Subject: Small robot arm on a floor track

We build machine-tending and test cells and sell them through regional integrators. Their customers keep asking for one small robot that serves several benches in a row. Please design a six-axis robot arm for 3 kg that rides on a 3 m floor track. We expect to sell 200 a year.

The 3 kg is tool and workpiece together, with the centre of gravity within 50 mm of the middle of the tool flange. The wrist must reach 500 mm from the arm's upright axis, on both sides of the track. The carriage needs 2.3 m of travel and 0.6 m/s. It should come back to a taught point within 0.1 mm.

Track and cable guide must fit a strip of floor 3.5 m by 500 mm. The arm's foot may stand at most 400 mm above the floor, because trays are loaded low. Keep the whole set under 220 kg, and the arm alone under 30 kg so that two people can lift it.

It works indoors, two shifts a day, among dust and some metal chips. It is held by M12 floor anchors. Tools fit ISO 9409-1-31.5-4-M5. We need ten signal wires and four 4 mm air lines at the forearm. Our control cabinet stands apart and has seven 200 V servo drives and 24 V for brakes. Build to ISO 10218-1.

This is a middle-priced product: integrators compare prices, but they also remember service calls.

We have our own milling, turning, welding and assembly. Our usual suppliers cover sheet metal, tube work, castings and forgings, extrusions, moulded and printed plastics, rubber, gears, springs, heat treatment and all common finishes.

The designer's answer:

**What the brief asks of the machine**

1. **Worst arm pose.** The arm is stretched level with 3 kg held 50 mm beyond the flange. I choose links of 270 mm and 302 mm with a 70 mm elbow offset. The wrist then reaches 270 + √(302² + 70²) = 580 mm. The flange is 72 mm further and the load's centre is at 702 mm, so the load alone asks 3 × 9.81 × 0.702 = 21 N m at the shoulder.

2. **Worst track case.** I estimate the moving mass at 60 kg. Reaching 0.6 m/s in 0.2 s takes 60 × 3 = 180 N. The shoulder's peak of 113 N m also tips the carriage sideways.

**A straight track on an ordinary floor**

3. **Two square tubes, not a plate.** A 20 mm plate, 270 mm wide and 3 m long, weighs 127 kg. Two lines of 80 × 4 tube weigh 56 kg and are about 13 times as stiff in bending. Six feet give spans of up to 600 mm. One beam takes half the weight plus the tipping load, 295 + 113/0.18 = 920 N. It sags 920 × 600³/(48 × 210,000 × 1.17×10⁶) = 0.02 mm.

4. **Two welded sections of 1.5 m.** They suit ordinary furnaces and milling machines. Rail and rack seats are milled after welding and stress relief, because welding pulls the tubes out of line. Keyed and dowelled plates join the sections. The two 2,980 mm rails run through the joint unbroken.

5. **Size 20 rails, 180 mm apart, with two ball blocks each.** The worst block sees 590/4 + 113/0.18/2 = 460 N against a rating of 17.8 kN. Load does not decide this size.

6. **Fixed steel covers over the rails.** The carriage reaches round their outer edges, so chips fall on steel and not on the balls. The blocks have wipers as well.

**Driving 2.5 m without whip or bulk**

7. **Rack and pinion, not a ball screw.** A 25 mm screw held over 2.9 m whips at about (π/2)/2.9² × 5,120 × 0.025/4 = 6 turns a second. With a 25 mm lead it would have to turn 24 times a second. The 20-tooth pinion moves 133 mm a turn. With 10:1 gearing and 3,000 rpm that gives 0.67 m/s.

8. **A 400 W motor.** It gives 1.27 × 10/0.0212 = 600 N, or about 560 N after losses, against 180 N. A 200 W motor gives half that before wiper and chain drag, so I take the reserve in the same 60 mm frame. At 560 N the gearbox carries 12 N m of its rated 15. The 1,100 N peak is above that rating and needs the gearbox maker's agreement.

9. **The motor stands upright inside the arm's riser.** Gearbox and motor end 132 + 70 + 118 = 320 mm above the floor, just under the arm's foot at 330 mm. Beside the carriage, whose edge is 152 mm from the middle, the 60 mm motor would widen the set to 152 + 60 + 287 = 499 mm. That leaves nothing of the 500 mm strip for its bracket and cables. The price is that the arm must come off to reach this drive. Dowels put it back in place.

10. **Ends of travel.** Limit switches trip 5 mm past the travel, 35 mm before the rubber buffers. Stopping from 0.67 m/s in 35 mm takes 6.4 m/s², or 380 N, which the drive has.

**Six joints with cables through them**

11. **Strain-wave gears.** At 702 mm, 3 arc minutes of play in an ordinary planetary gearbox would move the load 0.6 mm. Each unit also brings its own crossed-roller output bearing.

12. **Torque of each axis.** I estimate the links at 5.2, 2.6, 2.4 and 1.0 kg, with centres 0.14, 0.31, 0.50 and 0.58 m from the shoulder. They add 32.5 N m there.

| Axis | Motor, ratio | Gives, rated | Asks |
|---|---|---|---|
| 1 | 200 W, 120 | 58 N m | 2.8 kg m² × 10 rad/s² = 28 N m |
| 2 | 200 W, 120 | 0.64 × 120 × 0.76 = 58 N m | 20.7 + 32.5 = 53 N m |
| 3 | 100 W, 100 | 24 N m | 13 + 9 = 22 N m |
| 4 | 50 W, 50 | 4.8 N m | 3 × 9.81 × 0.122 = 3.6 N m |
| 5 | 50 W, 50 | 4.8 N m | 3.6 N m |
| 6 | 30 W, 50 | 3.3 N m | 3 × 9.81 × 0.05 = 1.5 N m |

The size 25 units of axes 1 and 2 are rated for 67 N m and a tilting moment of 156 N m, above axis 2's peak of 113.

13. **An upper arm with two cheeks.** The gear units have solid keyed inputs, so cables cannot pass through them. One cheek carries the reducers. The other runs on large ball bearings, and the harness passes through their middle. These bearings can slide 0.5 mm, so that the reducers alone fix the links sideways.

14. **Belts on axes 3 and 5.** In line, motor 3 and its reducer need 100 + 31 = 131 mm, and the cheeks stand 118 mm apart. Motor 5 and its reducer need 104 mm in a forearm 96 mm wide. Each motor therefore lies beside its axis and slides to tension a 6 mm toothed belt.

15. **Stops and brakes.** All seven motors have power-off brakes. Axes 1 to 3 meet rubber or polyurethane 1° past their range. One guarded button frees the arm's brakes, and only when the cabinet allows it.

**Cables and air**

16. A closed chain, 75 × 38 mm inside, carries eight cables, four hoses and an earth wire. In the arm the harness loops round a pillar at axis 1, follows axes 2 and 3, and coils round a spindle at axis 4. Signals and air end on top of the forearm. Only motor 6's leads cross axis 5, as a flat spiral.

**Making 200 a year**

- Arm links: sand-cast A356 aluminium, mostly 5 to 8 mm walls with draft. The volume does not pay for steel dies.
- Frame and riser: S235 tube, bar and laser-cut plate, welded and then machined.
- Carriage: milled 6061-T6.
- Large arm covers: moulded PC-ABS. Their tools still have to be costed.
- Small hoods and guards: sintered PA12, which needs no tool.
- Tool flange and pulley shafts: turned C45.
- Bought: motors, gear units, rails, rack, chain, belts, bearings, switches and connectors.

**Assembly and service**

1. Machine and paint the sections, join them in line, then ream the splice dowels.
2. Fit rails, rack and saddles, then end plates, covers and carriage. Slide the drive across until the mesh has at most 0.05 mm of play at its loosest point along the rack and doesn't bind at its tightest.
3. Fit riser, tray and chain.
4. Build the arm from the base outward, laying the harness before each joint closes.
5. Bolt the arm down, plug it in, set its zero positions and run it in.

A cartridge greases the rack for up to 12 months. Each rail block has a nipple on the carriage's side.

**Check against the brief**

- 3 kg within 50 mm: not shown yet. A still arm asks 53 of 58 N m at axis 2 and 22 of 24 at axis 3; speeding up draws on the peak torque. That is under 10% in hand on estimates, so the link weights must be confirmed before release.
- Reach 500 mm: met, 580 mm, on both sides.
- Travel 2.3 m: met, 2.56 m. Speed 0.6 m/s: met, 0.67 m/s.
- Return within 0.1 mm: to be tested. No axis has an output encoder, so play in the track's drive counts in full when the carriage may arrive from either side. With 0.2 mm of play the rack mesh alone would miss by 0.1 mm. The drive is therefore set to at most 0.05 mm anywhere along the rack, and its gearbox is bought with at most 3 arc minutes, which is another 0.02 mm at the pinion. Together they take 0.07 mm. That leaves only 0.03 mm for the arm, whose own share must still be worked out, and the return must be measured from both sides before the track is released.
- Floor strip: met, 3.10 m by 442 mm. At one end of travel the chain's bend stands about 85 mm past the end plate.
- Foot height 400 mm: met, 330 mm.
- Mass 220 kg: met. The track's pieces add up to about 180 kg, so even a 30 kg arm makes 210 kg, though my budget was 175 kg. Arm 30 kg: to be weighed. The budget is 25 kg, but the moving links add up to about 20 kg and the base to an estimated 8, so the margin is thin.
- Two shifts among dust and chips: to be tested. The rails are covered, but the rack's teeth lie open between the covers and must be kept clean. A scraper or cover strip for them isn't in the model yet and has to be added. How long gear units, belts and harness last at two shifts is still to be calculated.
- Tool flange (four M5 on 31.5 mm), anchors (14 mm holes for M12), signals (ten wires) and air (four 4 mm hoses): met. Cabinet supply: the voltages fit. Whether its drives read these encoders, and whether it can feed the encoder board and the brake release, is a question for the buyer.
- ISO 10218-1: stops, brakes and release are provided; conformity is still to be assessed. The button frees all six arm brakes at once, so the arm drops unless it is held; it needs a warning label.
- Middle price: not costed.

Weak spots still open: in a full stroke of axis 2 the harness bends to a radius of about 16 mm where 22 is usual, so it is the first place to inspect. The clips or the free length there must change until the bend reaches 22 mm. The feet have no levelling screws, so an uneven floor needs shims, to be supplied with the track.

design.py (build123d, millimetres) builds the pieces and their assembly, and ends with product, the parts list, where each made piece names the folder of its shop programs. Its other words: bodies: what moves as one, the first standing still; joins: how the copies of a body hold; joints: a tree, each at 0 in the pose drawn; loops: pins that close a linkage; couples: gears, screws, belts and cables; order: each copy with the way it comes from, and how far; show: about six seconds of the product at work; stands: false if it is held, hung or bolted down; mounted: what a wall, door or bench holds; yearly: how many are made in a year; spec: the ratings, loads, sizes and flows of such a product; drives: what moves each axis; tools: tool points with their payload; harnesses: wires and cables with their ends, holds and runs, cut to length. Part 1 of 5:

FILE: design.py
"""Six-axis 3 kg arm on a 3 m floor track. x runs across the track toward the cable chain, y along it, z up."""
import math
from collections import namedtuple
from functools import cache
from itertools import count

from build123d import *


# ---------------------------------------------------------------- axes and pose
SHOULDER_Z, UPPER_ARM_L, ELBOW_OFFSET, FOREARM_L, FLANGE_L = 290, 270, 70, 302, 72
CARRIAGE_Y, HALF_TRAVEL = -620, 1280
RANGES = {1: (-165, 165), 2: (-110, 110), 3: (-110, 70), 4: (-160, 160), 5: (-120, 120), 6: (-400, 400)}  # from the calibration pose
LEAN = 2
DRAFT, LEAD_IN, BEND_R = 1.5, 0.5, 4
PRESS, LIGHT_PRESS, SQUEEZE = 0.01, 0.004, 0.4  # interference of a dowel or a bearing's ring, of a ring on an 8 mm shaft, and of a rubber bush
SLIP, FLOAT = 0.01, 0.5  # play of a bearing's sliding ring, across and along its axis
DOWEL_SLOT_PLAY = 2  # a second dowel's slot is H7 across, and so much longer in line with the first dowel
PITCH = {2.5: 0.45, 3: 0.5, 4: 0.7, 5: 0.8, 6: 1, 8: 1.25, 10: 1.5, 12: 1, 16: 1.5, 20: 1.5}  # fine from M12
CLEAR = {2.5: 2.9, 3: 3.4, 4: 4.5, 5: 5.5, 6: 6.6, 8: 9, 10: 12}
SINK = {3: 6.5, 4: 8, 5: 10, 6: 11, 8: 15}  # counterbores for ISO 4762 heads
MIDDLE = [(0, 0)]


def polar(r, angle):
    return r * math.cos(math.radians(angle)), r * math.sin(math.radians(angle))


def circle(d, count, start=0, centre=(0, 0)):
    return [(centre[0] + u, centre[1] + v) for u, v in (polar(d / 2, start + 360 * k / count) for k in range(count))]


def row(count, pitch, middle=0):
    return [middle + pitch * (k - (count - 1) / 2) for k in range(count)]


def grid(us, vs):
    return [(u, v) for u in us for v in vs]


# ---------------------------------------------------------------- track frame
SECTION_L, SECTION_GAP = 1500, 5
FOOT_L, FOOT_W, FOOT_T, FOOT_PITCH = 310, 50, 10, 600
ANCHOR_D, ANCHORS = 14, grid(row(2, 276), [0])  # for M12 anchors
FOOT_EARTH = [(147, 17)]
BEAM, BEAM_WALL, BEAM_R, BEAM_X = 80, 4, 6, 80
BEAM_L, BEAM_Z, BEAM_TOP, BEAM_OUT = SECTION_L - SECTION_GAP, FOOT_T + BEAM / 2, FOOT_T + BEAM, BEAM_X + BEAM / 2
CROSS, CROSS_L, CROSS_TOP = 50, 2 * BEAM_X - BEAM, 80
CAP, CAP_T, CAP_HOLES = BEAM - 2 * BEAM_WALL - 0.4, 8, grid([0], row(2, 50))
CAP_Z = FOOT_T + BEAM_WALL + CAP / 2  # it rests on the tube's floor while it is welded
PAD_L, PAD_T, KEY_W, KEY_H = 120, 12, 40, 4
PAD_ROWS, PAD_PITCH, PAD_FIRST = row(2, 58), 30, 23
PAD_HOLES = grid(row(4, PAD_PITCH), PAD_ROWS)
PAD_DOWELS = grid(row(2, 3 * PAD_PITCH), [0])
PAD_Y = PAD_FIRST + 1.5 * PAD_PITCH
SPLICE_L, SPLICE_T, SPLICE_DOWEL = 252, 15, 8
SPLICE_HOLES = [(y + u, v) for y in (-PAD_Y, PAD_Y) for u, v in PAD_HOLES]
SPLICE_DOWELS = [(y + u, v) for y in (-PAD_Y, PAD_Y) for u, v in PAD_DOWELS]
END_W, END_TOP, END_T = 270, 168, 8
WIDE_HOLE = 7.5  # for an M6 screw into a welded frame
END_HOLES = [(x, CAP_Z + v) for x in (-BEAM_X, BEAM_X) for _, v in CAP_HOLES]
RAIL_X, RAIL_Z, RAIL_L, RAIL_W, RAIL_H, RAIL_PITCH = 90, 98, 2980, 20, 17.5, 60  # size 20 profile rail
BLOCK_L, BLOCK_W, BLOCK_H, BLOCK_HOLES = 77.5, 44, 30, grid(row(2, 32), row(2, 36))
BLOCK_PORT = 32  # the grease port on top of an end cap
MODULE, RACK_PITCH, PINION_TEETH, BACKLASH = 2, 20 / 3, 20, 0.05  # helical, 150 teeth a metre
HELIX = math.acos(math.pi * MODULE / RACK_PITCH)
PINION_R = PINION_TEETH * RACK_PITCH / (2 * math.pi)
# Rack, drive and switches are sized with x toward the rack, which lies on the side away from the chain.
RACK_X, RACK_Z, RACK = 38, 96, 20  # pitch line, underside and section
RACK_BACK = RACK_X - MODULE + RACK
RACK_HOLES = grid([RACK_BACK - 7], row(12, 125))
SEAT_L, SEAT_T, SEAT_OUT, RAIL_SEAT_W, RACK_SEAT_W = 1490, 10, 103, 30, 60
SEAT_HOLES = grid([RAIL_X], row(25, RAIL_PITCH))
COVER_X, COVER_W, COVER_TOP, COVER_H, COVER_T, COVER_L = 91, 74, 166, 46, 1.5, 2999
COVER_PATH = [(s * (COVER_W - COVER_T) / 2, z) for s, z in ((-1, -COVER_H), (-1, -COVER_T / 2), (1, -COVER_T / 2), (1, -COVER_H))]
LUG_W, LUG_H, LUG_T, LUG_SCREWS, BUFFER_DROP = 60, 38, 20, row(2, 40), 22
HORN_T, HORN_POST, HORN_ARM, HORN_FOOT = 8, (56.5, 65.5), (118, 150), (50, 96)  # carries a rail cover at the splice
HORN_Y = HORN_T / 2 - SECTION_GAP
COVER_HOLES, COVER_SLOT = grid(LUG_SCREWS, row(2, 2 * SECTION_L - LUG_T)) + [(0, HORN_Y)], 3
CAM_L, CAM_W, CAM_H, CAM_HOLES = 50, 10, 12, grid([0], row(2, 24))
CAM_SEAT = CAM_H - 4  # the ISO 4762 M4 heads lie flush, so that a switch sees steel all along its cam
LIMIT_LANE, HOME_LANE, LIMIT_LEAD, SWITCH_SLOT = -23, -35, 40, 6
SWITCHES = [(LIMIT_LANE, LIMIT_LEAD), (HOME_LANE, 0), (LIMIT_LANE, -LIMIT_LEAD)]  # a limit trips 5 past the travel and 35 before the buffers
CAM_YS = [-1350, -150, 1350]
CROSS_HOLES = [(x, v) for x in (LIMIT_LANE, HOME_LANE) for _, v in CAM_HOLES]

# ---------------------------------------------------------------- cable chain and its tray
CHAIN_X, CHAIN_W, CHAIN_H, CHAIN_PITCH, CHAIN_LINKS = 226, 91, 50, 56, 36
CHAIN_BORE, CHAIN_BEND, CHAIN_PIN = (75, 38), 32.5, 12  # 32.5 degrees a link give a bend of R100
CHAIN_START, CHAIN_LYING, CHAIN_TAIL = 78, 22, 42  # first pin; links on the tray; foot of an end link
CHAIN_FEET = grid(row(2, 78), [CHAIN_PITCH + 10])
CHAIN_TIE, CHAIN_BUNDLE = CHAIN_PITCH + 10, 27
TRAY_Y, TRAY_T, TRAY_FLOOR, TRAY_LEDGE = (-1500, 152), 2, 53, 69
TRAY_HALF = [(28, TRAY_FLOOR + TRAY_T / 2), (28, TRAY_LEDGE - TRAY_T / 2), (50, TRAY_LEDGE - TRAY_T / 2), (50, 98), (60, 108)]
TRAY_PATH = [(-u, z) for u, z in TRAY_HALF[::-1]] + TRAY_HALF
CHAIN_Z = TRAY_LEDGE + 0.5 + CHAIN_H / 2
BRACKET_W, BRACKET_T, BRACKET_HOLES = 52, 12, grid(row(2, PAD_PITCH), PAD_ROWS)
BRACKETS = [(BEAM_OUT + PAD_T, PAD_L / 2 - SECTION_L - PAD_PITCH), (BEAM_OUT + PAD_T, -650),
            (BEAM_OUT + PAD_T + SPLICE_T, PAD_Y + PAD_PITCH)]
BRACKET_ARM_L, BRACKET_ARM_W, BRACKET_ARM_T, TRAY_SCREWS = 108, 40, 8, row(2, 2 * SPLICE_T)
BRACKET_ARM_HOLES = grid(sorted({CHAIN_X + u - x - BRACKET_T for u in TRAY_SCREWS for x, _ in BRACKETS}), [0])
TRAY_HOLES = grid(TRAY_SCREWS, [y for _, y in BRACKETS])
TRAY_CHAIN_HOLES = [(u, CHAIN_START + v) for u, v in CHAIN_FEET]


def chain_angles(travel=0):
    """The angle at each pin of the cable chain, with the carriage so far from where it is drawn."""
    span = 180 / CHAIN_BEND
    start = CHAIN_LYING + (math.ceil(span) - span) / 2 - travel / (2 * CHAIN_PITCH)
    return [CHAIN_BEND * max(0, min(k + 1 - start, span) - max(k - start, 0)) for k in range(CHAIN_LINKS + 1)]


def chain_pins():
    """y and z of each pin, and the heading of the link that starts there."""
    pins, y, z, heading = [], CHAIN_START, CHAIN_Z, 0
    for angle in chain_angles():
        heading += angle
        pins.append((y, z, heading))
        y, z = y - polar(CHAIN_PITCH, heading)[0], z + polar(CHAIN_PITCH, heading)[1]
    return pins


CHAIN_END_Y, CHAIN_END_Z, _ = chain_pins()[-1]

# ---------------------------------------------------------------- carriage and riser
DECK_W, DECK_L, DECK_Z, DECK_T = 304, 326, 175, 15
SIDE_X, SIDE_T, SIDE_Z, NOTCH_W, NOTCH_H = 132, 15, 99, 42, 42
SADDLE_L, SADDLE_Y, SADDLE_TOP, SADDLE_LIP = 80, 100, 146, 112
SADDLE_X, SADDLE_WEB = (68, 135), (RAIL_X + BLOCK_W / 2, 123)
SADDLE_SCREWS, NIPPLE_AT = (grid(ys, [(SIDE_Z + SADDLE_LIP) / 2]) for ys in (row(3, 20), [BLOCK_PORT]))
GREASE_WAY_X, GREASE_WAY_Z, GREASE_PLUG_L, GREASE_TAP_L = 116, 133, 4, 6
SIDE_HOLES, NIPPLE_HOLES = ([(y + u, z) for y in (-SADDLE_Y, SADDLE_Y) for u, z in at] for at in (SADDLE_SCREWS, NIPPLE_AT))
DECK_SCREW_YS, DECK_DOWEL_YS, DECK_DOWEL = row(4, 92), row(2, 184), 6
DECK_SCREWS = grid(row(2, 2 * SIDE_X + SIDE_T), DECK_SCREW_YS)
DECK_DOWELS = grid([SIDE_X + SIDE_T / 2], DECK_DOWEL_YS)  # the rack's side leads, the other follows its rail
SIDE_DOWEL_HOLE, SIDE_DOWEL_SLOT = ([(SIDE_T / 2, y)] for y in DECK_DOWEL_YS)
DECK_DOWEL_Z = DECK_Z - 10  # where the dowels end in a side bracket
DRIVE_X = RACK_X - PINION_R
MOUNT_W, MOUNT_L, MOUNT_GAP, MOUNT_Z, GEARBOX_Z = 60, 104, 70, 122, 132
MOUNT_SCREWS = grid(row(2, 40), row(2, 88))
FELT_TEETH, FELT_Y = 14, -6 * RACK_PITCH - 4
FELT_R = FELT_TEETH * RACK_PITCH / (2 * math.pi)
FELT_AT = [(PINION_R - FELT_R, FELT_Y)]
GREASE_Z, CARTRIDGE_AT, CARTRIDGE_D, CARTRIDGE_H = 140, [(-36, -138)], 46, 96
ADAPTER_AT, ADAPTER_HEAD, ADAPTER_L = [(-x, -y) for x, y in CARTRIDGE_AT], 4, 14
GUARD_X, GUARD_END, GUARD_Z, GUARD_WALL, GUARD_SCREW = (-28.5, 15), -67, (85, 114), 3, [(-12, 127)]
DECK_WINDOW, DECK_WAY_D, DECK_WAYS = 68, 20, [(-42, -38)]
SWITCH_PLATE, SWITCH_PLATE_T, SWITCH_SCREWS = (-46, -2, 102), 3, grid([-24], row(2, 86))
GEARBOX_D, GEARBOX_L, GEARBOX_PILOT, GEARBOX_HOLES = 60, 70, 40, circle(52, 4, 45)
RISER_Z, RISER_PLATE_T, RISER_D, RISER_WALL = DECK_Z + DECK_T, 10, 219, 6
RISER_TOP, RISER_FLANGE_D, RISER_FLANGE_T = 330, 246, 14
RISER_L = RISER_TOP - RISER_FLANGE_T - RISER_Z - RISER_PLATE_T
RISER_PLATE_BORE, RISER_FLANGE_BORE, RISER_SCREWS, RISER_DOWELS = 130, 172, circle(154, 6), circle(154, 2, 90)
RISER_PORT_D, RISER_PORT_Z, RISER_PORT_ANGLE = 56, 262, 40
RISER_EARTH, RISER_POST, RISER_POST_L = [(95, 125)], [(105, 0)], 50
DRIVER_T, DRIVER_Y = 4, (-50, 104)
DRIVER_TOP = CHAIN_END_Z - CHAIN_H / 2 - 0.5
DRIVER_PATH = [(120, RISER_Z + RISER_PLATE_T + DRIVER_T / 2), (156, RISER_Z + RISER_PLATE_T + DRIVER_T / 2),
               (156, DRIVER_TOP - DRIVER_T / 2), (278, DRIVER_TOP - DRIVER_T / 2)]
DRIVER_SCREWS = grid([134], [-34, 88])
DRIVER_CHAIN_HOLES = [(CHAIN_X + u, CHAIN_END_Y - CARRIAGE_Y + v) for u, v in CHAIN_FEET]

# ---------------------------------------------------------------- drives
Motor = namedtuple("Motor", "watts side length ear pilot holes screw shaft reach grams")
MOTOR_400 = Motor(400, 60, 118, 6, 50, circle(70, 4, 45), 5, 14, 30, 1700)
MOTOR_200 = Motor(200, 60, 96, 6, 50, circle(70, 4, 45), 5, 14, 30, 1250)
MOTOR_100 = Motor(100, 40, 100, 5, 30, circle(46, 2, 45), 4, 8, 20, 650)
MOTOR_50 = Motor(50, 40, 80, 5, 30, circle(46, 2, 45), 4, 8, 20, 500)
MOTOR_30 = Motor(30, 28, 78, 4, 20, circle(32, 2, 45), 2.5, 6, 20, 260)
ENCODER_L, BRAKE_L = 20, 24
KEYS, KEY_L, HUB_SCREW_L = {6: (2, 1.2), 8: (3, 1.8), 14: (5, 3)}, 8, 4  # parallel keys as servo shafts have them, by shaft: width, and depth in the shaft
# Strain wave units: z = 0 is the back of the flange, the output face lies at z = length.
Reducer = namedtuple("Reducer", "size ratio d flange holes screw nose length pilot back out out_t out_holes out_screw cup shaft grams")
# Size 25 is rated for 67 N m, 167 at peak, and for a tilting moment of 156 N m.
REDUCER_25 = Reducer(25, 120, 107, 14, circle(96, 8, 22.5), 5, 86, 36, 67, 10, 58, 16, circle(42, 8, 22.5), 8, 63, 14, 1500)
REDUCER_17 = Reducer(17, 100, 79, 12, circle(71, 6), 4, 63, 31, 48, 8, 38, 14, circle(27, 6), 5, 43, 8, 680)
REDUCER_14 = Reducer(14, 50, 55, 8, circle(49, 6), 3, 43, 24, 55, 0, 31, 10, circle(25, 8, 22.5), 3, 36, 8, 280)
REDUCER_11 = Reducer(11, 50, 50, 8, circle(44, 6, 30), 3, 38, 22, 50, 0, 24, 8, circle(13.5, 6), 3, 28, 6, 200)
JACKING_HOLES = circle(96, 2, 45)  # M4, in the flange of size 25
SPIGOT = 2  # depth to which a reducer is centred in its link
BELT_PITCH, BELT_W, PULLEY_TEETH, PULLEY_W, PULLEY_D = 3, 6, 30, 8, 32  # HTD 3M
BELT_3_TEETH, BELT_5_TEETH = 132, 97
MOTOR_3_Z = UPPER_ARM_L - (BELT_3_TEETH - PULLEY_TEETH) * BELT_PITCH / 2
MOTOR_5_Y = FOREARM_L - (BELT_5_TEETH - PULLEY_TEETH) * BELT_PITCH / 2
MOTOR_PLATE, MOTOR_PLATE_T, MOTOR_PLATE_SLOTS, SLOT = (68, 42), 5, grid(row(2, 55), row(2, 22)), (6.6, 3.6)
MOTOR_ROOM = 44
BEARING_2, BEARING_3, BEARING_5 = (100, 116, 8), (50, 65, 7), (25, 37, 7)  # bore, outside, width
SHAFT_BEARING, PILOT_BEARING = (8, 19, 6), (6, 13, 5)  # a pulley shaft runs in one beside its pulley and one in its reducer's output
Shaft = namedtuple("Shaft", "end collar shoulder key pilot")  # along a pulley shaft, measured as in its reducer
PULLEY_SHAFT_3, PULLEY_SHAFT_5 = Shaft(-34, -16, -7, 6, 17), Shaft(-16.5, 0, 1, 8, 14)
PULLEY_AT = PULLEY_W / 2 + 1  # from the shaft's end
BUFFER_D, BUFFER_H, STOP_PAST = 30, 20, 1  # every arm axis with a stop meets it this many degrees past its range
MARK_D, MARK_DEPTH = 2, 0.8  # axes 1, 2, 3 and 5 are zeroed with a pin through two reamed holes, 4 and 6 by two marks in line
BUNDLE = {"arm": 23, "drive": 14, "base": 15, "shoulder": 14, "elbow": 12.5, "forearm": 12, "wrist": 4}  # the harness across

# ---------------------------------------------------------------- base (z = 0 on the riser)
BASE_W, BASE_R, BASE_FOOT, BASE_BOSS = 180, 15, 12, 16
BASE_BOLTS, BASE_DOWELS, BASE_DOWEL = grid(row(2, 150), row(2, 150)), grid(row(2, 164), [45]), 6
BASE_D, BASE_TOP_D, BASE_H, BASE_WALL, BASE_FLOOR = 177, 170, 165, 6, 10
NECK_W, NECK_Y, NECK_H, NECK_FLANGE = 122, -106, 152, 10
PILLAR_D, PILLAR_BORE, PILLAR_SEAT, OUTPUT_1_Z = 76, 62, 86, 100
PASSAGE_W, PASSAGE_Z = 62, (18, 62)
LOOP_R, LOOP_START = 66, -45  # the harness loop round axis 1
STOP_H, STOP_LUG, SWING_LUG = 12, [(7, -84), (9, -101)], (15, 19, 96.5)  # the base's lug is a dovetail; the swing plate's: width, depth, radius
STOP_PAD_Y = (-86, -105)
ZERO_1 = [(30, -96)]
EARTH_AT, EARTH_SPOT = grid(row(2, 78), [54]), 11
BOX_W, BOX_Y, BOX_Z, BOX_WALL, BOX_FLANGE = 119, -193, (9, 139), 5, 7
HUMP_W, HUMP = 86, [(-106, 130), (-106, 149), (-155, 147), (-175, 130)]
PANEL_W, PANEL_H, PANEL_T, PANEL_Z, PANEL_LEDGE = 102, 114, 4, 74, 6
PANEL_Y = BOX_Y + 1
PANEL_SCREWS = grid(row(2, 92), row(2, 104, PANEL_Z))
BOX_SCREWS = grid(row(2, 78), [36]) + grid(row(2, 64), [116])
POWER_AT, FEEDBACK_AT, USER_AT, BUTTON_AT, AIR_PORTS = (24, 68), (-22, 38), (-20, 72), (24, 34), grid(row(4, 18), [110])
POWER_D, POWER_FLANGE, POWER_HOLES = 24, 36, grid(row(2, 28), row(2, 28))
AIR_STRIP = (74, 20, 3)
Plug = namedtuple("Plug", "kind thread foot d high reach cable turn grams")  # the chain's cables end in angled plugs
PLUGS = {"Power": Plug("M23 26", 28, 4, 28, 30, 34, 13, 0, 110), "Feedback": Plug("M23 17", 18, 3, 22, 24, 28, 9, -25, 70),
         "User": Plug("M17 10", 14, 3, 17, 20, 24, 7.3, 27, 40)}
BOARD_L, BOARD_W, BOARD_T, BOARD_Z, BOARD_POST = 84, 40, 1.6, 88, 8
BOARD_HOLES = grid(row(2, 76), row(2, 32))
BATTERY_D, BATTERY_L, BATTERY_SCREW = 14.5, 50, [(0, 114)]

# ---------------------------------------------------------------- swing plate (z as on the base) and turret (origin on axis 2)
SWING_D, SWING_Z, SWING_RIM, SWING_TOP, SWING_PILOT = 214, 166, 178, 186, 152
REDUCER_1_Z, DRIVE_WALL = OUTPUT_1_Z + REDUCER_25.length, 19
CUP_D, CUP_BORE, SWING_RELIEF = 112, 90, (157, 175)
SWING_WAY_D, SWING_WAY = 20, [(0, -60.5)]
TURRET_D, TURRET_Z, TURRET_RIM, TURRET_SCREWS = 186, SWING_TOP - SHOULDER_Z, 10, circle(168, 8, 22.5)
TURRET_FLARE, SCALLOP_D, SCALLOP_Z = 12, 18, TURRET_Z + 8
TURRET_DOWEL, TURRET_SLOT_FLOOR = [(-84, 0)], TURRET_Z + 6  # the pilot centres the turret, the dowel in a radial slot sets its angle
DRUM_D, DRUM_X, TURRET_WALL = 130, 56, 6
COLUMN = [(-97, 138, 148, 58), (-87, 106, 137, 36), (-74, 88, 130, 20), (-60, 84, 129, 16)]  # z, width, depth, corner
REDUCER_2_X, DRUM_BORE = -49, 110
MOUTH_D, MOUTH_W, TIE_BAR_HOLES, TIE_BAR = 92, 76, grid(row(2, 88), [0]), (104, 14, 5)
STOP_2_R, STOP_2_SIDE, STOP_2_STUD, STOP_2_SEAT_W = 106, 30.3, 8, 36  # where the side of the motor box meets a buffer
ZERO_2, ZERO_3 = [(0, -63)], [polar(40, -45)]

# ---------------------------------------------------------------- upper arm (origin on axis 2)
CHEEK_IN, CHEEK_OUT, CHEEK_RIM = 59, 82, 5
CHEEK_R2, CHEEK_R3, FLANK_R, FLANK_ANGLE = 72, 45, 330, 4
ARM_FLOOR, SUPPORT_FLOOR, ARM_PAD, HUB_X, SHAFT_BOSS_X = 67, 70, 73, 93, 83
MOTOR_BOX, BOX_END, BOX_PAD = (62, 68, 10), 51, (61, 67, 10)
BOX_END_SCREWS, BOX_END_DOWELS = grid(row(2, 28), row(2, 54, MOTOR_3_Z)), grid([0], row(2, 54, MOTOR_3_Z))
CHEEK_DOWEL_HOLE, CHEEK_DOWEL_SLOT, CHEEK_SLOT_FLOOR = BOX_END_DOWELS[:1], BOX_END_DOWELS[1:], BOX_END + 9
ARM_COVER = [(0, 0), (2, 7.5), (6.5, 14.5), (12, 19), (19, 22)]  # inset from the cheek's outline, height
ARM_COVER_SCREWS = grid(row(2, 90), [-47, 170]) + [(0, 308)]
ARM_COVER_HOLE = 3.6  # ISO 273 coarse for M3, as the long moulding's shrinkage scatters
SUPPORT_WINDOW = 36  # the far cheek is closed round the motor box
SUPPORT_CLIPS = [(0, 158), (0, 189)]
ROLLER_D, ROLLER_W, ROLLER_R = 36, 11.5, 67  # the stop of axis 3
ROLLER_AT = [(0, UPPER_ARM_L - ROLLER_R)]
SHELL = 2.5  # wall of the plastic covers

# ---------------------------------------------------------------- elbow (origin on axis 3)
ELBOW_W, ELBOW_Y, ELBOW_BELLY, ELBOW_R, ELBOW_WALL = 92, (-93, 104), (10, 23), 20, 6
ELBOW_DRUM_D, ELBOW_WEB, ELBOW_BORE = 94, -18, 42
ELBOW_SPOT = ELBOW_WEB - 1  # the spot face under the output screws of axis 3
SEAM_Z, SEAM_ANGLE, SEAM_GAP = 69, 22, 0.8
HOOD_W, HOOD_R, HOOD_BACK_R, HOOD_BACK, HOOD_DRAFT = 81, 14, 38, -88, 0.7
HOOD = [(HOOD_BACK - 0.5, 0), (HOOD_BACK + 1.1, 127), (82, 132), (130, 96), (130, 0)]  # side view of the cover, before it is trimmed
HOOD_VENT = [(-12, 80)]
BROW_Y, BROW_Z, NOSE_BORE = 97, 118, 78
BULKHEAD_Y, BULKHEAD_W, BULKHEAD_TOP = (26, 36), 75, 118
REDUCER_4_Y = BULKHEAD_Y[1] - SPIGOT
BULKHEAD_WAY_D, BULKHEAD_WAY = 16, [(0, 106.5)]
HOOD_SIDE_SCREW, HOOD_BACK_SCREWS, HOOD_LUG = [(31, 92)], grid(row(2, 22), [41]), (36, 9, 18.5, 46)
ELBOW_POST, ELBOW_POST_L = [(17.5, 96)], 40
BROW_MARK = [(0, 101)]

# ---------------------------------------------------------------- forearm (origin on axis 4, above axis 3)
SLEEVE = [(44.5, 105), (44, 126), (41, 151.5)]  # radius, y
FORE_Y, FORE_H, FORE_R, FORE_X, FORK_X, THROAT_Y = 152, 82, 35, 48, 30, 230
FORE_BOSS_D, FORE_BOSS_Y, FORE_FLOOR, FORE_RECESS, FORE_RIM = 76, 143, 41, 42.5, 4.5
FORE_ROOM_Y, FORE_ROOM_H, FORE_ROOM_X, THROAT_D = (158, 225), 64, -35, 34
SLEEVE_SCREW, SLEEVE_MARK = [(147.5, 0)], [(0, 108)]
SPINDLE_D, SPINDLE_BORE, SPINDLE_FLANGE, SPINDLE_PILOT, SPINDLE_FLOOR = 38, 31.5, (74, 7), 35, 5
SPINDLE_SCREWS, FORE_WAY_D, FORE_WAY = circle(58, 6, 30), 16, [polar(28, 60)]
OUTPUT_4_Y, REDUCER_5_X = REDUCER_4_Y + REDUCER_14.length, -45
WRIST_COVER = [(1.3, 0), (2, 6), (3.6, 11.5), (6, 15), (9.5, 17)]  # inset, height
WRIST_COVER_SCREWS = grid([159], row(2, 66)) + grid([258], row(2, 58))
USER_PLATE, USER_PLATE_T, USER_PLATE_Y, USER_PLATE_Z = (56, 60), 8, 194, 37
USER_WINDOW, USER_SCREWS = (44, 46), grid(row(2, 48), row(2, 52))
WRIST_SOCKET_AT, WRIST_PORTS = (-13, -10), list(zip(row(4, 7.5, 5.5), (17, 4) * 2))  # the ports stand 15 apart
FORE_CLIP = (252, 14)
BEARING_CAP_T, BEARING_CAP_HUB, BEARING_CAP_BORE = 4, (26, 7), 17
TRUNNION_D, TRUNNION_BORE, TRUNNION_FLANGE, TRUNNION_SCREWS = 38, 16, (54, 3), circle(46, 4, 45)
ZERO_5 = [(23, 0)]
GUIDE_D, GUIDE_BORE, GUIDE_X, GUIDE_OUTLET = 14, 10, (16, 20, 57), 52

# ---------------------------------------------------------------- wrist (origin on axis 5)
TILT_X, TILT_Y, TILT_HEAD_D, TILT_BARREL_D = 28, (-27, 33), 57, 58
TILT_BODY, TILT_ROOM = (46, 50, 9), (31, 34, 3)
TAIL_Y, TAIL_SCREWS = -62, grid([0], row(2, 42))
REDUCER_6_Y = TILT_Y[1] + 7
NOSE_Y, NOSE_TIP_D = 58.5, 52
TOOL_D, TOOL_T, TOOL_RECESS = 40, 12, (20, 7)  # ISO 9409-1-31.5-4-M5
TOOL_HOLES, TOOL_PIN, TOOL_PIN_DEPTH = circle(31.5, 4, 45), [polar(31.5 / 2, 90)], 5
NOSE_MARK, TOOL_MARK = [(0, 49)], [(0, 64)]
CLIP_T = 1.2  # P-clips


def clip_reach(d, m=4):
    """From a P-clip's screw to the middle of its loop."""
    return d / 2 + CLIP_T + m + 0.5


LOOP_CLIP = [polar(LOOP_R - clip_reach(BUNDLE["base"]), LOOP_START)]
SUPPORT_CLIP_SCREWS = [(y - clip_reach(d), z) for (y, z), d in zip(SUPPORT_CLIPS, (BUNDLE["shoulder"], BUNDLE["elbow"]))]
TIE_BAR_CLIP = [(-clip_reach(BUNDLE["shoulder"]), 0)]
FORE_CLIP_SCREW = [(FORE_CLIP[0], FORE_CLIP[1] - clip_reach(BUNDLE["wrist"]))]
FEEDBACK_NETS = [f"ENC{k}_{line}" for k in RANGES for line in "AB"] + ["+24V", "GND", "BRAKE", "RELEASE"]
AXIS_NETS = {k: [f"ENC{k}_A", f"ENC{k}_B", "+5V", "GND", "VBAT", "SCREEN", "BRAKE_" + "AB"[k > 3], "GND"] for k in RANGES}


# ================================================================ features, called inside a BuildPart
# Across X a place is (y, z), across Y (x, z), across Z (x, y).
CUT = Mode.SUBTRACT
STANDING = (Align.CENTER, Align.CENTER, Align.MIN)


def spot(axis, w, u=0, v=0):
    return {"X": (w, u, v), "Y": (u, w, v), "Z": (u, v, w)}[axis]


def facing(way, w, u=0, v=0, turn=0):
    """A place at w along an axis, whose own z points that way ("+X", "-Y", ...)."""
    axis = way[1]
    return Plane(spot(axis, w, u, v), x_dir=spot(axis, 0, 1), z_dir=spot(axis, int(way[0] + "1"))).location * Rot(0, 0, turn)


def places(way, w, at):
    return [facing(way, w, u, v) for u, v in at]


def across(axis, w):
    return {"X": Plane.YZ.offset(w), "Y": Plane.XZ.offset(-w), "Z": Plane.XY.offset(w)}[axis]


def rod(axis, d, a, b, at=MIDDLE, mode=Mode.ADD):
    with Locations(*places("+" + axis, min(a, b), at)):
        Cylinder(d / 2, abs(b - a), align=STANDING, mode=mode)


def bore(axis, d, a, b, at=MIDDLE):
    rod(axis, d, a, b, at, CUT)


def cone(axis, da, db, a, b, at=MIDDLE, mode=Mode.ADD):
    with Locations(*places("+-"[b < a] + axis, a, at)):
        Cone(da / 2, db / 2, abs(b - a), align=STANDING, mode=mode)


def boss(axis, d, a, b, at=MIDDLE, draft=DRAFT, mode=Mode.ADD):
    """A round boss, d across at its root a, with draft toward b."""
    cone(axis, d, d - 2 * abs(b - a) * math.tan(math.radians(draft)), a, b, at, mode)


def seat(axis, d, face, floor, at=MIDDLE):
    """A fitted bore with its lead-in."""
    bore(axis, d, face, floor, at)
    cone(axis, d + 2 * LEAD_IN, d, face, face + math.copysign(LEAD_IN, floor - face), at, CUT)


def spigot(axis, d, root, tip):
    """A fitted round with its lead-in."""
    edge = tip + math.copysign(LEAD_IN, root - tip)
    rod(axis, d, root, edge)
    cone(axis, d, d - 2 * LEAD_IN, edge, tip)


def tapped(axis, m, face, end, at=MIDDLE):
    """A blind thread, drilled two pitches deeper."""
    bore(axis, m, face, end, at)
    bore(axis, m - PITCH[m], face, end + math.copysign(2 * PITCH[m], end - face), at)


def reamed(axis, d, face, end, at):
    """A blind H7 hole, drilled a millimetre deeper."""
    bore(axis, d, face, end, at)
    bore(axis, d - 0.2, face, end + math.copysign(1, end - face), at)


def mark(way, face, at):
    """A drilled index dot in a face that looks that way."""
    bore(way[1], MARK_D, face + int(way[0] + "1"), face - MARK_DEPTH * int(way[0] + "1"), at)


def key_top(shaft):
    width, depth = KEYS[shaft]
    return shaft / 2 - depth + width


def key(shaft, length, z, mode=Mode.ADD):
    """A round-ended key in the +x side of a shaft along Z, or its seat."""
    width, depth = KEYS[shaft]
    with BuildSketch(across("X", shaft / 2 - depth)) as sketch:
        with Locations((0, z)):
            SlotOverall(length, width, rotation=90)
    extrude(sketch.sketch, width, mode=mode)


def keyed_bore(shaft, a, b):
    bore("Z", shaft, a, b)
    block((0, key_top(shaft) + 0.2), both(KEYS[shaft][0]), (a, b), CUT)


def sunk(axis, m, face, head, end, at):
    """A screw hole, counterbored down to where the head bears."""
    bore(axis, CLEAR[m], face, end, at)
    bore(axis, SINK[m], face, head, at)


def block(xs, ys, zs, mode=Mode.ADD):
    with Locations(tuple(sum(s) / 2 for s in (xs, ys, zs))):
        Box(*(abs(s[1] - s[0]) for s in (xs, ys, zs)), mode=mode)


def both(width, middle=0):
    return middle - width / 2, middle + width / 2


def prism(axis, sketch, a, b, draft=0, mode=Mode.ADD):
    """A sketch extruded from a to b along an axis."""
    way = Vector(spot(axis, b - a)).normalized()
    for face in (across(axis, a) * sketch).faces():
        extrude(face if face.normal_at().dot(way) > 0 else -face, abs(b - a), taper=draft, mode=mode)


def oblong(w, h, r, at=MIDDLE):
    with BuildSketch() as sketch:
        with Locations(*at):
            RectangleRounded(w, h, r)
    return sketch.sketch


def dowel_slot(d, at, turn=90):
    with BuildSketch() as sketch:
        with Locations(*at):
            SlotCenterToCenter(DOWEL_SLOT_PLAY, d, rotation=turn)
    return sketch.sketch


def outline(points):
    """A polygon; a third number rounds that corner."""
    corners = [p[:2] for p in points]
    area = sum(a[0] * b[1] - a[1] * b[0] for a, b in zip(corners, corners[1:] + corners[:1]))
    with BuildSketch() as sketch:
        Polygon(*(corners if area > 0 else corners[::-1]), align=None)
        for u, v, r in (p for p in points if len(p) == 3):
            fillet(sketch.vertices().sort_by_distance((u, v, 0))[0], r)
    return sketch.sketch


def ridged(w, h, r, middle=0):
    """A rounded oblong whose top and bottom fall away from a parting line in their middle."""
    low = h / 2 - w / 2 * math.tan(math.radians(DRAFT))
    return outline([(0, middle - h / 2), (w / 2, middle - low, r), (w / 2, middle + low, r),
                    (0, middle + h / 2), (-w / 2, middle + low, r), (-w / 2, middle - low, r)])


def turned(points, mode=Mode.ADD):
    """A half section of (radius, z) revolved about Z."""
    revolve(Plane.XZ * outline(points), Axis.Z, mode=mode)


def folded(path, t, r):
    """The section of a sheet along its middle line, with its inside radius."""
    ways = [(Vector(b) - Vector(a)).normalized() for a, b in zip(path, path[1:])]
    sides = {1: [], -1: []}
    for point, before, after in zip(path, ways[:1] + ways, ways + ways[-1:]):
        mitre = Vector(-before.Y - after.Y, before.X + after.X) / (1 + before.dot(after))
        bend = before.cross(after).Z
        for side, corners in sides.items():
            corner = Vector(point) + mitre * side * t / 2
            corners.append((corner.X, corner.Y) + ((r if bend * side > 0 else r + t,) if abs(bend) > 0.01 else ()))
    return outline(sides[1] + sides[-1][::-1])


# ================================================================ track
def make_beam():
    with BuildPart() as beam:
        prism("Y", oblong(BEAM, BEAM, BEAM_R), *both(BEAM_L))
        prism("Y", oblong(BEAM - 2 * BEAM_WALL, BEAM - 2 * BEAM_WALL, BEAM_R - BEAM_WALL), *both(BEAM_L), mode=CUT)
    return beam.part


def make_cross_member():
    with BuildPart() as member:
        prism("X", oblong(CROSS, CROSS, BEAM_R), *both(CROSS_L))
        prism("X", oblong(CROSS - 2 * BEAM_WALL, CROSS - 2 * BEAM_WALL, BEAM_R - BEAM_WALL), *both(CROSS_L), mode=CUT)
        bore("Z", 4, CROSS / 2, 0, CROSS_HOLES)
    return member.part


def make_foot():
    with BuildPart() as foot:
        Box(FOOT_L, FOOT_W, FOOT_T, align=STANDING)
        bore("Z", ANCHOR_D, 0, FOOT_T, ANCHORS)
        bore("Z", 6, 0, FOOT_T, FOOT_EARTH)
    return foot.part


def make_beam_cap():
    with BuildPart() as cap:
        prism("Z", oblong(CAP, CAP, 4), 0, CAP_T)
        bore("Z", 6, 0, CAP_T, CAP_HOLES)
    return cap.part


def make_joining_pad():
    """Welded to each end of a beam; its groove keys the splice plate."""
    with BuildPart() as pad:
        Box(PAD_L, BEAM, PAD_T, align=STANDING)
        block(both(PAD_L), both(KEY_W), (PAD_T - KEY_H, PAD_T), CUT)
        bore("Z", 8, 0, PAD_T, PAD_HOLES)
        bore("Z", SPLICE_DOWEL, 0, PAD_T, PAD_DOWELS)
    return pad.part


def make_splice_plate():
    with BuildPart() as plate:
        Box(SPLICE_L, BEAM, SPLICE_T, align=STANDING)
        block(both(SPLICE_L), both(KEY_W - 0.1), (0.5 - KEY_H, 0))
        sunk("Z", 8, SPLICE_T, SPLICE_T - 8, 0, SPLICE_HOLES)
        bore("Z", SPLICE_DOWEL, -KEY_H, SPLICE_T, SPLICE_DOWELS)
    return plate.part


def make_rail_seat(width=RAIL_SEAT_W):
    """A flat bar on the beam, milled to a seat and a shoulder for the rail."""
    with BuildPart() as bar:
        block((SEAT_OUT - width, SEAT_OUT), both(SEAT_L), (0, SEAT_T))
        block((RAIL_X - RAIL_W / 2, SEAT_OUT), both(SEAT_L), (RAIL_Z - BEAM_TOP, SEAT_T), CUT)
        bore("Z", 5, 0, SEAT_T, SEAT_HOLES)
    return bar.part


def make_rack_seat():
    with BuildPart() as bar:
        add(make_rail_seat(RACK_SEAT_W))
        block((SEAT_OUT - RACK_SEAT_W, RACK_BACK), both(SEAT_L), (RACK_Z - BEAM_TOP, SEAT_T), CUT)
        bore("Z", 5, 0, SEAT_T, RACK_HOLES)
    return bar.part


def make_end_plate():
    with BuildPart() as plate:
        prism("Z", oblong(END_W, END_TOP - FOOT_T, 2, [(0, (END_TOP + FOOT_T) / 2)]), 0, END_T)
        bore("Z", WIDE_HOLE, 0, END_T, END_HOLES)
    return plate.part


def make_cover_lug():
    """Welded inside an end plate: the rail cover is screwed to its top, the buffer to its face."""
    with BuildPart() as lug:
        block(both(LUG_W), both(LUG_T), (-LUG_H, 0))
        tapped("Z", 4, 0, -9, grid(LUG_SCREWS, [0]))
        bore("Y", 8, *both(LUG_T), [(0, -BUFFER_DROP)])
    return lug.part


def make_cover_horn():
    """Stands in the gap between two beams and reaches over the saddles' path, under the middle of a rail cover."""
    (left, right), (tip, under), top, sole = HORN_POST, HORN_ARM, COVER_TOP - COVER_T, FOOT_T + BEAM_WALL
    with BuildPart() as horn:
        prism("Z", outline([(HORN_FOOT[0], sole, 3), (HORN_FOOT[1], sole, 3), (HORN_FOOT[1], BEAM_TOP, 3), (right, BEAM_TOP, 6), (right, under, 3),
                            (tip, under, 3), (tip, top, 3), (left, top, 5), (left, BEAM_TOP, 3), (HORN_FOOT[0], BEAM_TOP, 3)]), 0, HORN_T)
        bore("Z", WIDE_HOLE, 0, HORN_T, END_HOLES[2:])
        tapped("Y", 4, top, top - 9, [(COVER_X, HORN_T / 2)])
    return horn.part


def make_rail_cover():
    with BuildPart() as cover:
        prism("Y", folded(COVER_PATH, COVER_T, BEND_R), *both(COVER_L))
        with BuildSketch():
            with Locations(*COVER_HOLES):
                SlotCenterToCenter(COVER_SLOT, CLEAR[4], rotation=90)
        extrude(amount=-COVER_T, mode=CUT)
    return cover.part


def make_switch_cam():
    with BuildPart() as cam:
        Box(CAM_W, CAM_L, CAM_H, align=STANDING)
        sunk("Z", 4, CAM_H, CAM_SEAT, 0, CAM_HOLES)
    return cam.part


def make_bracket_plate():
    with BuildPart() as plate:
        prism("Z", oblong(BRACKET_W, BEAM, 2), 0, BRACKET_T)
        bore("Z", CLEAR[8], 0, BRACKET_T, BRACKET_HOLES)
    return plate.part


def make_bracket_arm():
    with BuildPart() as arm:
        block((0, BRACKET_ARM_L), both(BRACKET_ARM_W), (-BRACKET_ARM_T, 0))
        bore("Z", 6, 0, -BRACKET_ARM_T, BRACKET_ARM_HOLES)
    return arm.part


def make_chain_tray():
    """The chain lies on two ledges; the screw heads stay below it in the gutter."""
    with BuildPart() as tray:
        prism("Y", folded(TRAY_PATH, TRAY_T, BEND_R), *TRAY_Y)
        bore("Z", WIDE_HOLE, TRAY_FLOOR, TRAY_LEDGE, TRAY_HOLES)
        bore("Z", CLEAR[5], TRAY_FLOOR, TRAY_LEDGE, TRAY_CHAIN_HOLES)
    return tray.part


# ================================================================ carriage
def make_saddle():
    """Lies on a ball block and against its datum side, and reaches out under the edge of the rail cover.
    Grease goes from a nipple in its lip, up its web and across to the block's top port."""
    (inner, outer), under, way = SADDLE_X, RAIL_Z + BLOCK_H, 4 - PITCH[4]
    with BuildPart() as saddle:
        prism("Y", outline([(inner, under), (SADDLE_WEB[0], under), (SADDLE_WEB[0], SIDE_Z), (outer, SIDE_Z), (outer, SADDLE_LIP),
                            (SADDLE_WEB[1], SADDLE_LIP), (SADDLE_WEB[1], SADDLE_TOP), (inner, SADDLE_TOP)]), *both(SADDLE_L))
        sunk("Z", 5, SADDLE_TOP, under + 11, under, [(RAIL_X + u, v) for u, v in BLOCK_HOLES])
        tapped("X", 6, outer, outer - 14, SADDLE_SCREWS)
        bore("X", 6, outer, outer - 8, NIPPLE_AT)
        bore("X", 6 - PITCH[6], outer, GREASE_WAY_X, NIPPLE_AT)
        bore("Z", way, SIDE_Z, GREASE_WAY_Z + 1, [(GREASE_WAY_X, BLOCK_PORT)])
        bore("Z", 4, SIDE_Z, SIDE_Z + GREASE_TAP_L, [(GREASE_WAY_X, BLOCK_PORT)])
        bore("X", way, SADDLE_WEB[1], RAIL_X - 2, [(BLOCK_PORT, GREASE_WAY_Z)])
        bore("X", 4, SADDLE_WEB[1], SADDLE_WEB[1] - GREASE_TAP_L, [(BLOCK_PORT, GREASE_WAY_Z)])
        bore("Z", 2.5, under, GREASE_WAY_Z, [(RAIL_X, BLOCK_PORT)])
    return saddle.part


def make_side_bracket():
    """Its rebate stands on the lips of two saddles. A dowel in its hole places the carriage plate, and one in its slot squares it."""
    with BuildPart() as side:
        block((0, SIDE_T), both(DECK_L), (SIDE_Z, DECK_Z))
        block((0, SADDLE_X[1] - SIDE_X), both(DECK_L), (SIDE_Z, SADDLE_LIP), CUT)
        prism("X", oblong(NOTCH_W, 2 * NOTCH_H, 5.5, [(0, SIDE_Z)]), 0, SIDE_T, mode=CUT)
        sunk("X", 6, SIDE_T, SIDE_T - 6.5, 0, SIDE_HOLES)
        bore("X", CLEAR[8], 0, SIDE_T, NIPPLE_HOLES)
        tapped("Z", 6, DECK_Z, DECK_Z - 15, grid([SIDE_T / 2], DECK_SCREW_YS))
        reamed("Z", DECK_DOWEL, DECK_Z, DECK_DOWEL_Z, SIDE_DOWEL_HOLE)
        prism("Z", dowel_slot(DECK_DOWEL, SIDE_DOWEL_SLOT), DECK_Z, DECK_DOWEL_Z - 1, mode=CUT)
    return side.part


def make_carriage_plate():
    slots = [(DRIVE_X + u, v) for u, v in MOUNT_SCREWS]
    with BuildPart() as plate:
        prism("Z", oblong(DECK_W, DECK_L, 2), 0, DECK_T)
        prism("Z", oblong(DECK_WINDOW, DECK_WINDOW, 7, [(DRIVE_X, 0)]), 0, DECK_T, mode=CUT)
        bore("Z", DECK_WAY_D, 0, DECK_T, DECK_WAYS + CARTRIDGE_AT)
        sunk("Z", 6, DECK_T, DECK_T - 7, 0, DECK_SCREWS)
        bore("Z", 8, 0, DECK_T, RISER_SCREWS)
        bore("Z", DECK_DOWEL, 0, DECK_T, DECK_DOWELS + RISER_DOWELS)
        for width, floor in ((CLEAR[6], 0), (SINK[6], DECK_T - 7)):  # the drive slides across to set the mesh
            with BuildSketch(Plane.XY.offset(floor)):
                with Locations(*slots):
                    SlotCenterToCenter(2, width)
            extrude(amount=DECK_T, mode=CUT)
    return plate.part


def make_drive_mount():
    """Hangs between the rail covers and carries the gearbox, the felt pinion and the switches."""
    with BuildPart() as mount:
        block(both(MOUNT_W), both(MOUNT_L), (MOUNT_Z, DECK_Z))
        block(both(MOUNT_W), both(MOUNT_GAP), (GEARBOX_Z, DECK_Z), CUT)
        seat("Z", GEARBOX_PILOT, GEARBOX_Z, MOUNT_Z)
        sunk("Z", 5, MOUNT_Z, MOUNT_Z + 5, GEARBOX_Z, GEARBOX_HOLES)
        tapped("Z", 6, DECK_Z, DECK_Z - 15, MOUNT_SCREWS)
        tapped("Z", 4, MOUNT_Z, MOUNT_Z + 10, SWITCH_SCREWS)
        bore("Z", 6, MOUNT_Z, MOUNT_Z + 11, FELT_AT)
        bore("Z", 6 - PITCH[6], MOUNT_Z, GREASE_Z + 3, FELT_AT)  # grease way to the felt pinion's axle
        bore("Y", 5, -MOUNT_L / 2, 5 - MOUNT_L / 2, [(FELT_AT[0][0], GREASE_Z)])
        bore("Y", 5 - PITCH[5], -MOUNT_L / 2, FELT_Y, [(FELT_AT[0][0], GREASE_Z)])
        for side in (-1, 1):
            tapped("Y", 4, side * MOUNT_L / 2, side * (MOUNT_L / 2 - 9), GUARD_SCREW)
    return mount.part

def make_pinion_guard():
    """A trough round both pinions, open toward the rack: it keeps fingers out and catches grease."""
    (left, right), (bottom, rim), face = GUARD_X, GUARD_Z, MOUNT_L / 2
    with BuildPart() as guard:
        block(GUARD_X, (GUARD_END, face + GUARD_WALL), (bottom, GEARBOX_Z))
        fillet(guard.edges().filter_by(Axis.X), 2)
        block(GUARD_X, both(MOUNT_L), (rim, GEARBOX_Z), CUT)
        block((left + GUARD_WALL, right), (GUARD_END + GUARD_WALL, face), (bottom + GUARD_WALL, MOUNT_Z - 2), CUT)
        sunk("Y", 4, GUARD_END, -face - GUARD_WALL, face + GUARD_WALL, GUARD_SCREW)
    return guard.part


def make_switch_plate():
    x0, x1, length = SWITCH_PLATE
    with BuildPart() as plate:
        prism("Z", oblong(x1 - x0, length, 3, [((x0 + x1) / 2, 0)]), 0, SWITCH_PLATE_T)
        with BuildSketch():  # each switch slides to set where it trips
            with Locations(*SWITCHES):
                SlotCenterToCenter(SWITCH_SLOT, 8.5, rotation=90)
        extrude(amount=SWITCH_PLATE_T, mode=CUT)
        bore("Z", CLEAR[4], 0, SWITCH_PLATE_T, [(DRIVE_X + u, v) for u, v in SWITCH_SCREWS])
    return plate.part


def make_riser_plate():
    with BuildPart() as plate:
        prism("Z", oblong(DECK_W, DECK_L, 2), 0, RISER_PLATE_T)
        bore("Z", RISER_PLATE_BORE, 0, RISER_PLATE_T)
        bore("Z", CLEAR[8], 0, RISER_PLATE_T, RISER_SCREWS)
        bore("Z", DECK_DOWEL, 0, RISER_PLATE_T, RISER_DOWELS)
        bore("Z", 6, 0, RISER_PLATE_T, DRIVER_SCREWS + RISER_EARTH)
        bore("Z", 16, 0, RISER_PLATE_T, ADAPTER_AT)
    return plate.part


def make_riser_pipe():
    with BuildPart() as pipe:
        rod("Z", RISER_D, 0, RISER_L)
        bore("Z", RISER_D - 2 * RISER_WALL, 0, RISER_L)
        bore("X", RISER_PORT_D, 0, RISER_D, [(0, RISER_PORT_Z - RISER_Z - RISER_PLATE_T)])
    return pipe.part


def make_riser_flange():
    with BuildPart() as flange:
        rod("Z", RISER_FLANGE_D, 0, RISER_FLANGE_T)
        bore("Z", RISER_FLANGE_BORE, 0, RISER_FLANGE_T)
        bore("Z", 10, 0, RISER_FLANGE_T, BASE_BOLTS)
        bore("Z", BASE_DOWEL, 0, RISER_FLANGE_T, BASE_DOWELS)
        bore("Z", 6, 0, RISER_FLANGE_T, RISER_POST)
    return flange.part


def make_chain_driver():
    with BuildPart() as driver:
        prism("Y", folded(DRIVER_PATH, DRIVER_T, BEND_R), *DRIVER_Y)
        bore("Z", CLEAR[6], RISER_Z, DRIVER_TOP, DRIVER_SCREWS)
        bore("Z", CLEAR[5], RISER_Z, DRIVER_TOP, DRIVER_CHAIN_HOLES)
    return driver.part


# ================================================================ base
# A casting is its skin less its room; "stock" is what the foundry adds on faces that are machined.
def passage():
    return oblong(PASSAGE_W, PASSAGE_Z[1] - PASSAGE_Z[0], 8, [(0, sum(PASSAGE_Z) / 2)])


def stop_lug():
    (root, near), (tip, far) = STOP_LUG
    return outline([(-root, near), (-tip, far, 2), (tip, far, 2), (root, near)])


def base_skin(stock=0):
    with BuildPart() as skin:
        prism("Z", oblong(BASE_W, BASE_W, BASE_R), 0, BASE_FOOT, DRAFT)
        fillet(skin.edges().group_by(Axis.Z)[-1], 1)
        cone("Z", BASE_D, BASE_TOP_D, 0, BASE_H + stock)
        back = NECK_Y - 5
        prism("Z", oblong(NECK_W, -back, 5, [(0, back / 2)]), 0, NECK_H, 1.1)
        prism("Z", stop_lug(), NECK_H, NECK_H + STOP_H, 1.1)
        boss("Z", 27, BASE_FOOT - 1, BASE_BOSS + stock, BASE_BOLTS, 5)
        for turn in (0, 90, 180, 270):  # a gusset on each side of a bolt, where the neck leaves room
            for side in (-1, 1):
                if turn != 180:
                    ribs = [Rot(0, 0, turn) * across("Z", z) * oblong(t, reach, 2, [(side * 56, 56 + reach / 2)])
                            for z, t, reach in ((BASE_FOOT - 1, 7, 32), (BASE_FOOT + 20, 5, 6))]
                    loft(ribs)
        if not stock:
            block(both(BASE_W), (NECK_Y, 2 * NECK_Y), (0, BASE_H), CUT)
    return skin.part


def base_room():
    """The ring in which the harness loops round the pillar, and the neck behind it."""
    low, high = BASE_D / 2 - BASE_WALL, BASE_TOP_D / 2 - BASE_WALL
    with BuildPart() as room:
        block(both(NECK_W - 18), (NECK_Y + NECK_FLANGE, -45), (BASE_FLOOR, NECK_H - 8))
        fillet(room.edges(), 4)
        rod("Z", BASE_TOP_D + 2, PASSAGE_Z[1] + 10, BASE_H, mode=CUT)  # the wall goes on above the passage and guides the loop
        turned([(PILLAR_D / 2, BASE_FLOOR, 4), (low, BASE_FLOOR, 4), (high, BASE_H + 10), (0, BASE_H + 10),
                (0, OUTPUT_1_Z + 4), (PILLAR_D / 2 - 2, OUTPUT_1_Z + 4)])
    return room.part


def pillar_room():
    with BuildPart() as room:
        turned([(0, -5), (PILLAR_BORE / 2, -5), (PILLAR_BORE / 2 - 2, PILLAR_SEAT - 2), (0, PILLAR_SEAT - 2)])
    return room.part


def make_base():
    with BuildPart() as base:
        add(base_skin())
        add(base_room(), mode=CUT)
        add(pillar_room(), mode=CUT)
        prism("Y", passage(), NECK_Y, NECK_Y + NECK_FLANGE + 1, mode=CUT)
        bore("Z", PILLAR_D, OUTPUT_1_Z + SPIGOT, BASE_H)
        seat("Z", REDUCER_25.out, OUTPUT_1_Z + SPIGOT, OUTPUT_1_Z)
        bore("Z", REDUCER_25.out, 0, PILLAR_SEAT)
        bore("Z", CLEAR[8], PILLAR_SEAT, OUTPUT_1_Z, REDUCER_25.out_holes)
        bore("Z", CLEAR[10], 0, BASE_BOSS, BASE_BOLTS)
        bore("Z", BASE_DOWEL, 0, BASE_FOOT, BASE_DOWELS)
        bore("Z", 4, 0, BASE_FLOOR + 1, LOOP_CLIP)
        reamed("Z", 5, NECK_H, NECK_H - 4, ZERO_1)
        bore("Y", 5, NECK_Y, NECK_Y + NECK_FLANGE + 1, BOX_SCREWS)
    return base.part


def stop_pad_outline():
    """Its flanks lie flat on the swing plate's lug as that arrives."""
    slant = math.radians(180 - RANGES[1][1] - STOP_PAST)
    flank = [(-y * math.tan(slant) - SWING_LUG[0] / 2 / math.cos(slant), y, 1) for y in STOP_PAD_Y]
    with BuildSketch() as sketch:
        add(outline(flank + [(-x, y, r) for x, y, r in flank[::-1]]))
        add(offset(stop_lug(), -SQUEEZE / 2, mode=Mode.PRIVATE), mode=CUT)
    return sketch.sketch


def make_stop_pad():
    """Stretched over the base's lug, under the swing plate; it cushions both ends of axis 1."""
    with BuildPart() as pad:
        prism("Z", stop_pad_outline(), 0, STOP_H)
    return pad.part


def box_body(inset, front, back):
    """The connector box with the hump over the battery, or the room inside it."""
    with BuildPart() as body:
        prism("Y", oblong(BOX_W - 2 * inset, BOX_Z[1] - BOX_Z[0] - 2 * inset, 5, [(0, PANEL_Z)]), front, back, 1.1)
        low = HUMP[0][1] - inset
        loft([across("Y", y) * oblong(HUMP_W - 2 * inset - narrow, z - inset - low + 10, 4, [(0, (z - inset + low - 10) / 2)])
              for y, z, narrow in ((front, HUMP[1][1], 0), (HUMP[2][0] + inset / 2, HUMP[2][1], 3), (HUMP[3][0] + inset / 2, HUMP[3][1], 6))], ruled=True)
    return body.part


def box_room():
    with BuildPart() as room:
        add(box_body(BOX_WALL, NECK_Y - BOX_FLANGE, PANEL_Y + PANEL_T + BOX_FLANGE))
        prism("Y", passage(), NECK_Y + 5, NECK_Y - 2 * BOX_FLANGE)
        prism("Y", oblong(PANEL_W - 2 * PANEL_LEDGE, PANEL_H - 2 * PANEL_LEDGE, 9, [(0, PANEL_Z)]), BOX_Y - 5, BOX_Y + 20)
    return room.part


def make_connector_box():
    inside = NECK_Y - BOX_FLANGE
    with BuildPart() as box:
        add(box_body(0, NECK_Y, BOX_Y))
        add(box_room(), mode=CUT)
        prism("Y", oblong(PANEL_W + 1, PANEL_H + 1, 5.5, [(0, PANEL_Z)]), BOX_Y, PANEL_Y + PANEL_T, mode=CUT)
        bore("Y", 3, BOX_Y, PANEL_Y + PANEL_T + BOX_FLANGE, PANEL_SCREWS)
        sunk("Y", 5, inside, inside + 1, NECK_Y, BOX_SCREWS)
        bore("Y", 3, NECK_Y, inside, [(u, BOARD_Z + v) for u, v in BOARD_HOLES])
        bore("Y", 4, NECK_Y, inside, BATTERY_SCREW + EARTH_AT)
        bore("Y", EARTH_SPOT, inside, inside + 1, EARTH_AT)  # left bare
    return box.part


def make_connector_plate():
    with BuildPart() as plate:
        prism("Z", oblong(PANEL_W, PANEL_H, 5, [(0, PANEL_Z)]), 0, PANEL_T)
        bore("Z", CLEAR[3], 0, PANEL_T, PANEL_SCREWS)
        bore("Z", POWER_D + 0.5, 0, PANEL_T, [POWER_AT])
        bore("Z", 3, 0, PANEL_T, [(POWER_AT[0] + u, POWER_AT[1] + v) for u, v in POWER_HOLES])
        for thread, at in ((20, [FEEDBACK_AT]), (16, [USER_AT]), (12, [BUTTON_AT]), (8, AIR_PORTS)):
            bore("Z", thread, 0, PANEL_T, at)
    return plate.part


def make_air_strip():
    """Lies under the hexagons of the four air unions."""
    length, width, t = AIR_STRIP
    with BuildPart() as strip:
        prism("Z", oblong(length, width, 2, [(0, AIR_PORTS[0][1])]), 0, t)
        bore("Z", 8.4, 0, t, AIR_PORTS)
    return strip.part


def make_encoder_board():
    with BuildPart() as board:
        Box(BOARD_L, BOARD_W, BOARD_T, align=STANDING)
        bore("Z", 3.2, 0, BOARD_T, BOARD_HOLES)
    return board.part


# ================================================================ turret
def swing_lug():
    width, depth, radius = SWING_LUG
    return oblong(width, depth, 2, [(0, radius)])


def swing_plate_blank(stock=0):
    """A disc with a cup that dips into the base: motor 1 stands in the cup, reducer 1 hangs under it."""
    rim, floor, top = SWING_D / 2, REDUCER_1_Z + DRIVE_WALL + stock, SWING_TOP + (3 + stock if stock else 0)
    relief, ceiling = SWING_RELIEF[0] / 2, SWING_RELIEF[1]
    with BuildPart() as blank:
        turned([(0, REDUCER_1_Z - stock), (CUP_D / 2 - 2, REDUCER_1_Z - stock), (CUP_D / 2, ceiling, 2), (relief - 1, ceiling, 3),
                (relief, SWING_Z - stock), (rim - 0.4, SWING_Z - stock), (rim, ceiling), (rim - 0.3, SWING_RIM + 1, 6),
                (TURRET_D / 2 + 2, SWING_TOP), *([(TURRET_D / 2 + 1, top)] if stock else []),
                (CUP_BORE / 2 - stock / 2, top), (CUP_BORE / 2 - 1.2 * stock, floor), (0, floor)])
        prism("Z", swing_lug(), SWING_Z, SWING_Z - STOP_H, 1.1)
    return blank.part
